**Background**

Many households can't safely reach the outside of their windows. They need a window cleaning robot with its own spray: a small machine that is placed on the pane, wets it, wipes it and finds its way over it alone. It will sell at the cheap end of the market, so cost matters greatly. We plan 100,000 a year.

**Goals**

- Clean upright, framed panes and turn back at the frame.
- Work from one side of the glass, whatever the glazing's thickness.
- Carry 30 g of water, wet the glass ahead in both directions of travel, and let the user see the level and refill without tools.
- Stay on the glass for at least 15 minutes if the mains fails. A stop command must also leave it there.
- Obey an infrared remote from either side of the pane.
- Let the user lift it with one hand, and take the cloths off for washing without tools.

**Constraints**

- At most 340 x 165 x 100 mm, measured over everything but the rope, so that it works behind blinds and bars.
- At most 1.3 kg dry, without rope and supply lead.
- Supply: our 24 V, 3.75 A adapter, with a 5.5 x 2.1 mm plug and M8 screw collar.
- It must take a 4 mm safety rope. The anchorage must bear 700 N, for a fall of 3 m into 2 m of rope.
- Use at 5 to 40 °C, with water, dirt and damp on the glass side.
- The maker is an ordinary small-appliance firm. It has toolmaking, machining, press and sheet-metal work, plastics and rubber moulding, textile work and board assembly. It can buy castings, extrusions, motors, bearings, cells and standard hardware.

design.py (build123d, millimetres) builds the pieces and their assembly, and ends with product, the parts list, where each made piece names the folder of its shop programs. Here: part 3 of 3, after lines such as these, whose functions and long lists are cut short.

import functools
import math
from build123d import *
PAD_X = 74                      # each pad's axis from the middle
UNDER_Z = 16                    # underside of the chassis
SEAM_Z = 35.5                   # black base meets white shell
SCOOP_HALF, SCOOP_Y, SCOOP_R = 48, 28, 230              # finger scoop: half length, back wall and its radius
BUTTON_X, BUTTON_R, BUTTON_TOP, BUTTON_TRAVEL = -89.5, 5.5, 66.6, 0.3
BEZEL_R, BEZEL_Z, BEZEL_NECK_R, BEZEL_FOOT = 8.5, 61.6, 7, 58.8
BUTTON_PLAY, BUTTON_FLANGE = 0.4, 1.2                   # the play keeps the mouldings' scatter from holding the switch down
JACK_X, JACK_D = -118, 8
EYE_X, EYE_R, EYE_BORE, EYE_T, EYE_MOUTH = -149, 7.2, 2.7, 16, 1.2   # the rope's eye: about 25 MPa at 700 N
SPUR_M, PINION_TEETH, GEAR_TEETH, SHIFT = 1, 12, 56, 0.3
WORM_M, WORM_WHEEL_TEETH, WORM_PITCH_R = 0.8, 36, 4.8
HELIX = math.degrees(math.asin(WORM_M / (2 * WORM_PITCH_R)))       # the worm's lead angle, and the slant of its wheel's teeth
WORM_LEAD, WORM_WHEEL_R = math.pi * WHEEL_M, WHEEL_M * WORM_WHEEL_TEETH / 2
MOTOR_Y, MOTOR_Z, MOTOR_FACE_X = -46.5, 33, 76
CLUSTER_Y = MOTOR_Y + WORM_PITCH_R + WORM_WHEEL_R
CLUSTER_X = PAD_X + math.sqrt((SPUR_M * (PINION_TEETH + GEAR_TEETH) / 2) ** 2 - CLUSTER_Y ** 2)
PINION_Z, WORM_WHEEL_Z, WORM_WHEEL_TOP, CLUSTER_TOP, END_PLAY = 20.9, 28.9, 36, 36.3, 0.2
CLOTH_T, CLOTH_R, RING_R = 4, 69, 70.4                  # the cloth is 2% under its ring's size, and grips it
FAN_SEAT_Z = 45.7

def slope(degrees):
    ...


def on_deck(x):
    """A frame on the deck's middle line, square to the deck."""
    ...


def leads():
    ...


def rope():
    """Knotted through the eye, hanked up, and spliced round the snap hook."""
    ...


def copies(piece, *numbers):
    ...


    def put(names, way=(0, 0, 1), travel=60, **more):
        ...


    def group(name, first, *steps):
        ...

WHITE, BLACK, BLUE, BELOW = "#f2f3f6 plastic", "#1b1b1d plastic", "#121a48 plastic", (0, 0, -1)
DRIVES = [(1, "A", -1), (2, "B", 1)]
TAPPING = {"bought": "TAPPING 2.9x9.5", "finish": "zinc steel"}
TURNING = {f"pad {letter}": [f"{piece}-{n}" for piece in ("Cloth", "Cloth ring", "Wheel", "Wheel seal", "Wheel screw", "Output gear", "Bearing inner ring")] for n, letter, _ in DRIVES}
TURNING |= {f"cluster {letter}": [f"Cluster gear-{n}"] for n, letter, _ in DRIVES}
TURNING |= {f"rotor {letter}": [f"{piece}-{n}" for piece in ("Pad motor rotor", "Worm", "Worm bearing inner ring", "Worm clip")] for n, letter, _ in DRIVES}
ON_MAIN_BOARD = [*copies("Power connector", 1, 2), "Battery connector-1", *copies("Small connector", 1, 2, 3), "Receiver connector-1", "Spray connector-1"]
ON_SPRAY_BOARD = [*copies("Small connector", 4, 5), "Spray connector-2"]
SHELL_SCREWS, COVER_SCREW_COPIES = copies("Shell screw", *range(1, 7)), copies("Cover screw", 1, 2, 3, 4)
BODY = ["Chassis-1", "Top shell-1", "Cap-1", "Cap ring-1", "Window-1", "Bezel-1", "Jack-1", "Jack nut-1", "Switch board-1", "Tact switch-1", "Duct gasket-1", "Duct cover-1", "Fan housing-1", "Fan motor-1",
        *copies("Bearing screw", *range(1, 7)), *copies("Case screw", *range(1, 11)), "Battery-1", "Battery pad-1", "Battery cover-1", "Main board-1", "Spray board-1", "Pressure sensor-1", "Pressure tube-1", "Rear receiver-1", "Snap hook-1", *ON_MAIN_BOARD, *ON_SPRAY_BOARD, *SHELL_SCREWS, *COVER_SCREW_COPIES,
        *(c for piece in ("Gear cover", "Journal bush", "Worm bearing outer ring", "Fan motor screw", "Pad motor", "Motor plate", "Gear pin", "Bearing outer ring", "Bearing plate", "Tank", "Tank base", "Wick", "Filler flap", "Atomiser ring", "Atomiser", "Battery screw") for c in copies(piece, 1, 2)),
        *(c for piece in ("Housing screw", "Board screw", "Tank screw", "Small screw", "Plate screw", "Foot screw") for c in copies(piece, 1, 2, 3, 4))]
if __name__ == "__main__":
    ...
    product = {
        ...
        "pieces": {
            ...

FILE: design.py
            "Battery connector": {"bought": "JST XH connector, 3 ways, header and plug, 3 A", "finish": "white plastic", "grams": 0.7},
            "Small connector": {"bought": "JST PH connector, 2 ways, header and plug, 2 A", "finish": "white plastic", "grams": 0.3},
            "Receiver connector": {"bought": "JST PH connector, 3 ways, header and plug, 2 A", "finish": "white plastic", "grams": 0.4},
            "Spray connector": {"bought": "JST PH connector, 4 ways, header and plug, 2 A", "finish": "white plastic", "grams": 0.5},
            "Snap hook": {"bought": "snap hook DIN 5299 C 5 x 50", "finish": "zinc steel", "material": "mild steel S235", "grams": 17},
            "Impeller clip": {"bought": "DIN6799 2.3"}, **{f"{place} screw": {"bought": "TAPPING 2.2x6.5", "finish": "zinc steel"} for place in ("Bearing", "Foot")},
            "Battery pad": {"bought": "self-adhesive foam tape 24 x 12 x 1.5", "finish": "black foam", "material": "foam", "grams": 0.05},
            # The motors' machine screws have a locking patch on the thread
            "Plate screw": {"bought": "ISO7045 M2.5x4", "finish": "zinc steel"},
            "Fan motor screw": {"bought": "ISO7045 M3x6", "finish": "zinc steel"}, "Small screw": {"bought": "TAPPING 2.2x6.5", "finish": "zinc steel"},
            **{f"{place} screw": TAPPING for place in ("Wheel", "Cover", "Case", "Housing", "Board", "Tank", "Battery", "Shell")},
        },
        "bodies": {**TURNING, "body": BODY, "fan": ["Fan motor rotor-1", "Impeller-1", "Impeller shroud-1", "Impeller clip-1"], "button": ["Button-1", "Tact switch plunger-1"]},
        "joins": [
            ["Cap-1", "Top shell-1", "glue"], ["Cap ring-1", "Cap-1", "glue"], ["Window-1", "Top shell-1", "glue"], ["Bezel-1", "Top shell-1", "glue"],
            ["Duct gasket-1", "Duct cover-1", "glue"], ["Impeller shroud-1", "Impeller-1", "weld"], ["Impeller-1", "Fan motor rotor-1", "press"],
            ["Tact switch-1", "Switch board-1", "solder"], ["Pressure sensor-1", "Main board-1", "solder"], ["Pressure tube-1", "Duct cover-1", "press"],
            ["Button-1", "Tact switch plunger-1", "rests"], ["Battery pad-1", "Chassis-1", "glue"], ["Rear receiver-1", "Chassis-1", "glue"],
            *([c, "Main board-1", "solder"] for c in ON_MAIN_BOARD), *([c, "Spray board-1", "solder"] for c in ON_SPRAY_BOARD),
            *(join for n in (1, 2) for join in (
                [f"Worm-{n}", f"Pad motor rotor-{n}", "press"], [f"Gear pin-{n}", "Chassis-1", "press"], [f"Bearing outer ring-{n}", "Chassis-1", "press"], [f"Journal bush-{n}", f"Gear cover-{n}", "press"],
                [f"Wheel seal-{n}", f"Wheel-{n}", "press"], [f"Cloth ring-{n}", f"Wheel-{n}", "snap"], [f"Cloth-{n}", f"Cloth ring-{n}", "press"], [f"Tank-{n}", f"Tank base-{n}", "weld"], [f"Filler flap-{n}", f"Tank-{n}", "press"],
                [f"Wick-{n}", f"Tank base-{n}", "press"])),
        ],
        "joints": [
            {"name": "pad A", "type": "hinge", "on": "pad A", "moves": "body", "at": [-PAD_X, 0, UNDER_Z], "axis": [0, 0, -1]},
            {"name": "pad B", "type": "hinge", "on": "body", "moves": "pad B", "at": [PAD_X, 0, UNDER_Z], "axis": [0, 0, 1]},
            {"name": "fan", "type": "hinge", "on": "body", "moves": "fan", "at": [0, 0, FAN_SEAT_Z], "axis": [0, 0, 1]},
            *({"name": f"cluster {letter}", "type": "hinge", "on": "body", "moves": f"cluster {letter}", "at": [s * CLUSTER_X, s * CLUSTER_Y, WORM_WHEEL_Z], "axis": [0, 0, 1]} for _, letter, s in DRIVES),
            *({"name": f"rotor {letter}", "type": "hinge", "on": "body", "moves": f"rotor {letter}", "at": [s * MOTOR_FACE_X, s * MOTOR_Y, MOTOR_Z], "axis": [s, 0, 0]} for _, letter, s in DRIVES),
            {"name": "button", "type": "slide", "on": "body", "moves": "button", "at": [BUTTON_X, 0, BEZEL_Z], "axis": [0, 0, -1], "range": [-BUTTON_PLAY, BUTTON_TRAVEL], "holds_by": ["Tact switch plunger-1", "Tact switch-1"]},
        ],
        "stops": [{"joint": "button", "at": -BUTTON_PLAY, "between": ["Button-1", "Bezel-1"]}, {"joint": "button", "at": BUTTON_TRAVEL, "between": ["Tact switch plunger-1", "Tact switch-1"]}],
        "couples": [couple for n, letter, _ in DRIVES for couple in (
            {"follows": f"cluster {letter}", "drive": f"pad {letter}", "ratio": -GEAR_TEETH / PINION_TEETH, "between": [f"Cluster gear-{n}", f"Output gear-{n}"]},
            {"follows": f"rotor {letter}", "drive": f"cluster {letter}", "ratio": -WORM_WHEEL_TEETH, "between": [f"Worm-{n}", f"Cluster gear-{n}"]})],
        "drives": [
            *({"joint": f"pad {letter}", "by": [f"Pad motor-{n}", f"Pad motor rotor-{n}"], "rated": 1.4, "peak": 2.5, "speed": 192, "brake": False} for n, letter, _ in DRIVES),
            {"joint": "fan", "by": ["Fan motor-1", "Fan motor rotor-1"], "rated": 0.017, "peak": 0.022, "speed": 120000, "brake": False},      # the peak is what the board's current limit lets through
        ],
        "tools": [{"on": "Cloth-2", "at": [PAD_X, 0, 0], "payload_kg": 0.03}],      # the payload is the water, which rides in the tanks
        # Rails
        #   24 V, 3.75 A  adapter > jack > red and black pair > J1 (10 A) > fuse F1 (5 A) > blocking diode D8 > motor rail VM
        #                 cleaning: fan 2.1 + scrubbing pad 0.65 + standing pad 0.1 + spray and logic 0.12 = 2.97 A, 71 W; with the pads stalled on a frame, 2.1 + 1.5 + 0.12 = 3.72 A
        #   14.8 V, 3 A   battery with its own protection > three wires (plus, thermistor, minus) > J2 > switch Q2 > diode D2 > VM
        #                 charger U2 from VM: 0.29 A to 16.8 V, full in 3 hours, only from 0 to 50 C and while the pads rest; the controller reads the pack, and won't start on a low one
        #   3.3 V, 0.2 A  buck U1 from VM: controller U3, gyro U6, vacuum sensor U7, both infrared receivers, comparator U9, lamps, buzzer
        #   5 V, 2 mA     regulator U11 from VM: driver U10 for the gate of Q1
        # Loads and inputs
        #   fan motor, 3.4 A, 5.3 A   transistor Q1 with flywheel diode and current limit > J3 (10 A) > red and black pair; on the adapter it is chopped to 14.4 V,
        #                             and on the battery to 11.5 V, which the pack gives until it is empty (25 W, 1.85 A, 21 minutes)
        #   pad motors, 0.7 A, 1.5 A  bridges U4, U5 on one shunt, which limits their sum to 1.5 A and reports it > J4, J5 > pairs to the motors' open tags; no brake, no encoder
        #   atomisers, 0.1 A          J7 > four white wires > spray board, a transistor and a coil each > pairs through the tabs of the atomiser rings
        #   button                    switch board > white pair > J6; held for 2 s it starts the robot, or stops both bridges and leaves the fan running
        #   remote                    receiver U8 under the window, and the rear receiver > three wires (signal, minus, plus) > J8; either pulls the one line low
        "cables": [*leads(), rope()],
        "order": [
            {"put": ["Chassis-1"]},
            *(step for n, letter, s in DRIVES for step in (
                put([f"Bearing outer ring-{n}", f"Bearing inner ring-{n}"], BELOW, 20), put(f"Bearing plate-{n}", BELOW, 20), put(copies("Bearing screw", 3 * n - 2, 3 * n - 1, 3 * n), BELOW, 20),
                put(f"Gear pin-{n}"), put(f"Output gear-{n}"),
                group(f"motor {letter}", [f"Pad motor-{n}", f"Pad motor rotor-{n}"], put(f"Motor plate-{n}", (s, 0, 0), 25), put(copies("Plate screw", 2 * n - 1, 2 * n), (s, 0, 0), 25),
                      put(f"Worm-{n}", (s, 0, 0), 25), put([f"Worm bearing outer ring-{n}", f"Worm bearing inner ring-{n}"], (s, 0, 0), 15), put(f"Worm clip-{n}", (0, -s, 0), 15)),
                put(f"@motor {letter}"), put(copies("Foot screw", 2 * n - 1, 2 * n)),      # the bearing's seat places the worm; the foot floats on its screws, and is tightened with the rotor in the middle of its end play
                put(f"Cluster gear-{n}", lead=2 * math.pi * WORM_WHEEL_R / slope(HELIX), at=[s * CLUSTER_X, s * CLUSTER_Y, MOTOR_Z]),      # it turns with its slanted teeth; then pin, journal, worm and teeth are greased
                group(f"lid {letter}", [f"Gear cover-{n}"], put(f"Journal bush-{n}", BELOW, 15)), put(f"@lid {letter}"), put(copies("Case screw", *range(5 * n - 4, 5 * n + 1))))),
            put("Rear receiver-1"),      # with its finished lead, bedded in neutral silicone, which shuts the lens's hole against the mist
            group("cover", ["Duct cover-1"], put("Duct gasket-1", BELOW, 20)), put("@cover"), put(COVER_SCREW_COPIES),
            group("impeller", ["Impeller-1"], put("Impeller shroud-1", BELOW, 20)),
            group("blower", ["Fan housing-1"], put(["Fan motor-1", "Fan motor rotor-1"]), put(copies("Fan motor screw", 1, 2), BELOW, 30), put("@impeller", BELOW, 30),
                  {"put": ["Impeller clip-1"], "path": [[-5, 0, 0], [0, 0, -20]]}),
            put("@blower"), put(copies("Housing screw", 1, 2, 3, 4)),
            group("spray driver", ["Spray board-1"], put(ON_SPRAY_BOARD, travel=15)), put("@spray driver"), put(copies("Small screw", 1, 2)),
            put("Pressure tube-1"), group("controller", ["Main board-1"], put(ON_MAIN_BOARD, travel=15), put("Pressure sensor-1", BELOW, 15)), put("@controller"), put(copies("Board screw", 1, 2, 3, 4)),
            *(step for n in (1, 2) for step in (
                group(f"nozzle {n}", [f"Atomiser ring-{n}"], put(f"Atomiser-{n}", travel=10)),
                group(f"spray {n}", [f"Tank base-{n}"], put(f"Wick-{n}", travel=15), put(f"Tank-{n}", travel=15), put(f"@nozzle {n}", BELOW, 15), put(f"Filler flap-{n}", travel=15)), put(f"@spray {n}"))),
            put(copies("Tank screw", 1, 2, 3, 4)), put("Battery pad-1"), put("Battery-1"), put("Battery cover-1"), put(copies("Battery screw", 1, 2)),
            group("switch", ["Switch board-1"], put(["Tact switch-1", "Tact switch plunger-1"], travel=10)),
            group("top", ["Top shell-1"], put("Cap-1", travel=15), put("Cap ring-1", travel=15), put("Window-1", travel=30), put("Bezel-1", travel=30), put("Button-1", BELOW, 40),
                  put("@switch", BELOW, 40), put(copies("Small screw", 3, 4), BELOW, 40), put("Jack-1", tuple(-Plane(on_deck(JACK_X)).z_dir), 40), put("Jack nut-1", tuple(Plane(on_deck(JACK_X)).z_dir), 30)),
            put("@top"), put(SHELL_SCREWS, BELOW, 45),
            *(step for n, letter, _ in DRIVES for step in (
                group(f"wheel {letter}", [f"Wheel-{n}"], put(f"Wheel seal-{n}", travel=15)), put(f"@wheel {letter}", BELOW, 20), put(f"Wheel screw-{n}", BELOW, 20),
                group(f"mop {letter}", [f"Cloth ring-{n}"], put(f"Cloth-{n}", BELOW, 20)), put(f"@mop {letter}", BELOW, 20))),
            put("Snap hook-1"),
        ],
        "show": [
            {"move": {"button": BUTTON_TRAVEL}, "seconds": 0.3}, {"move": {"button": 0, "fan": 1080}, "seconds": 0.7},
            {"move": {"pad A": -25, "pad B": -240, "fan": 3240}, "seconds": 1.4, "steady": True},
            {"move": {"pad A": 25, "pad B": 200, "fan": 6480}, "seconds": 2.4, "steady": True},
            {"move": {"pad A": 0, "pad B": -40, "fan": 8640}, "seconds": 1.4, "steady": True},
        ],
        "spec": {
            "grams": 1115,
            "volts": 24, "watts": 72,
            "flows": [{"of": "air", "in": [x + 30, 0, CLOTH_T + 1.5], "out": [0, -SCOOP_Y - 1.5, 73], "bore": 1.5} for x in (-PAD_X, PAD_X)],
            "loads": [{"on": "Chassis-1", "newtons": 700, "way": [-1, 0, 0], "at": [EYE_X - EYE_BORE, 0, SEAM_Z - EYE_T / 2]}],      # a fall of 3 m into 2 m of rope, the hook being below the robot; the body's own inertia resists it, not the pads
        },
    }
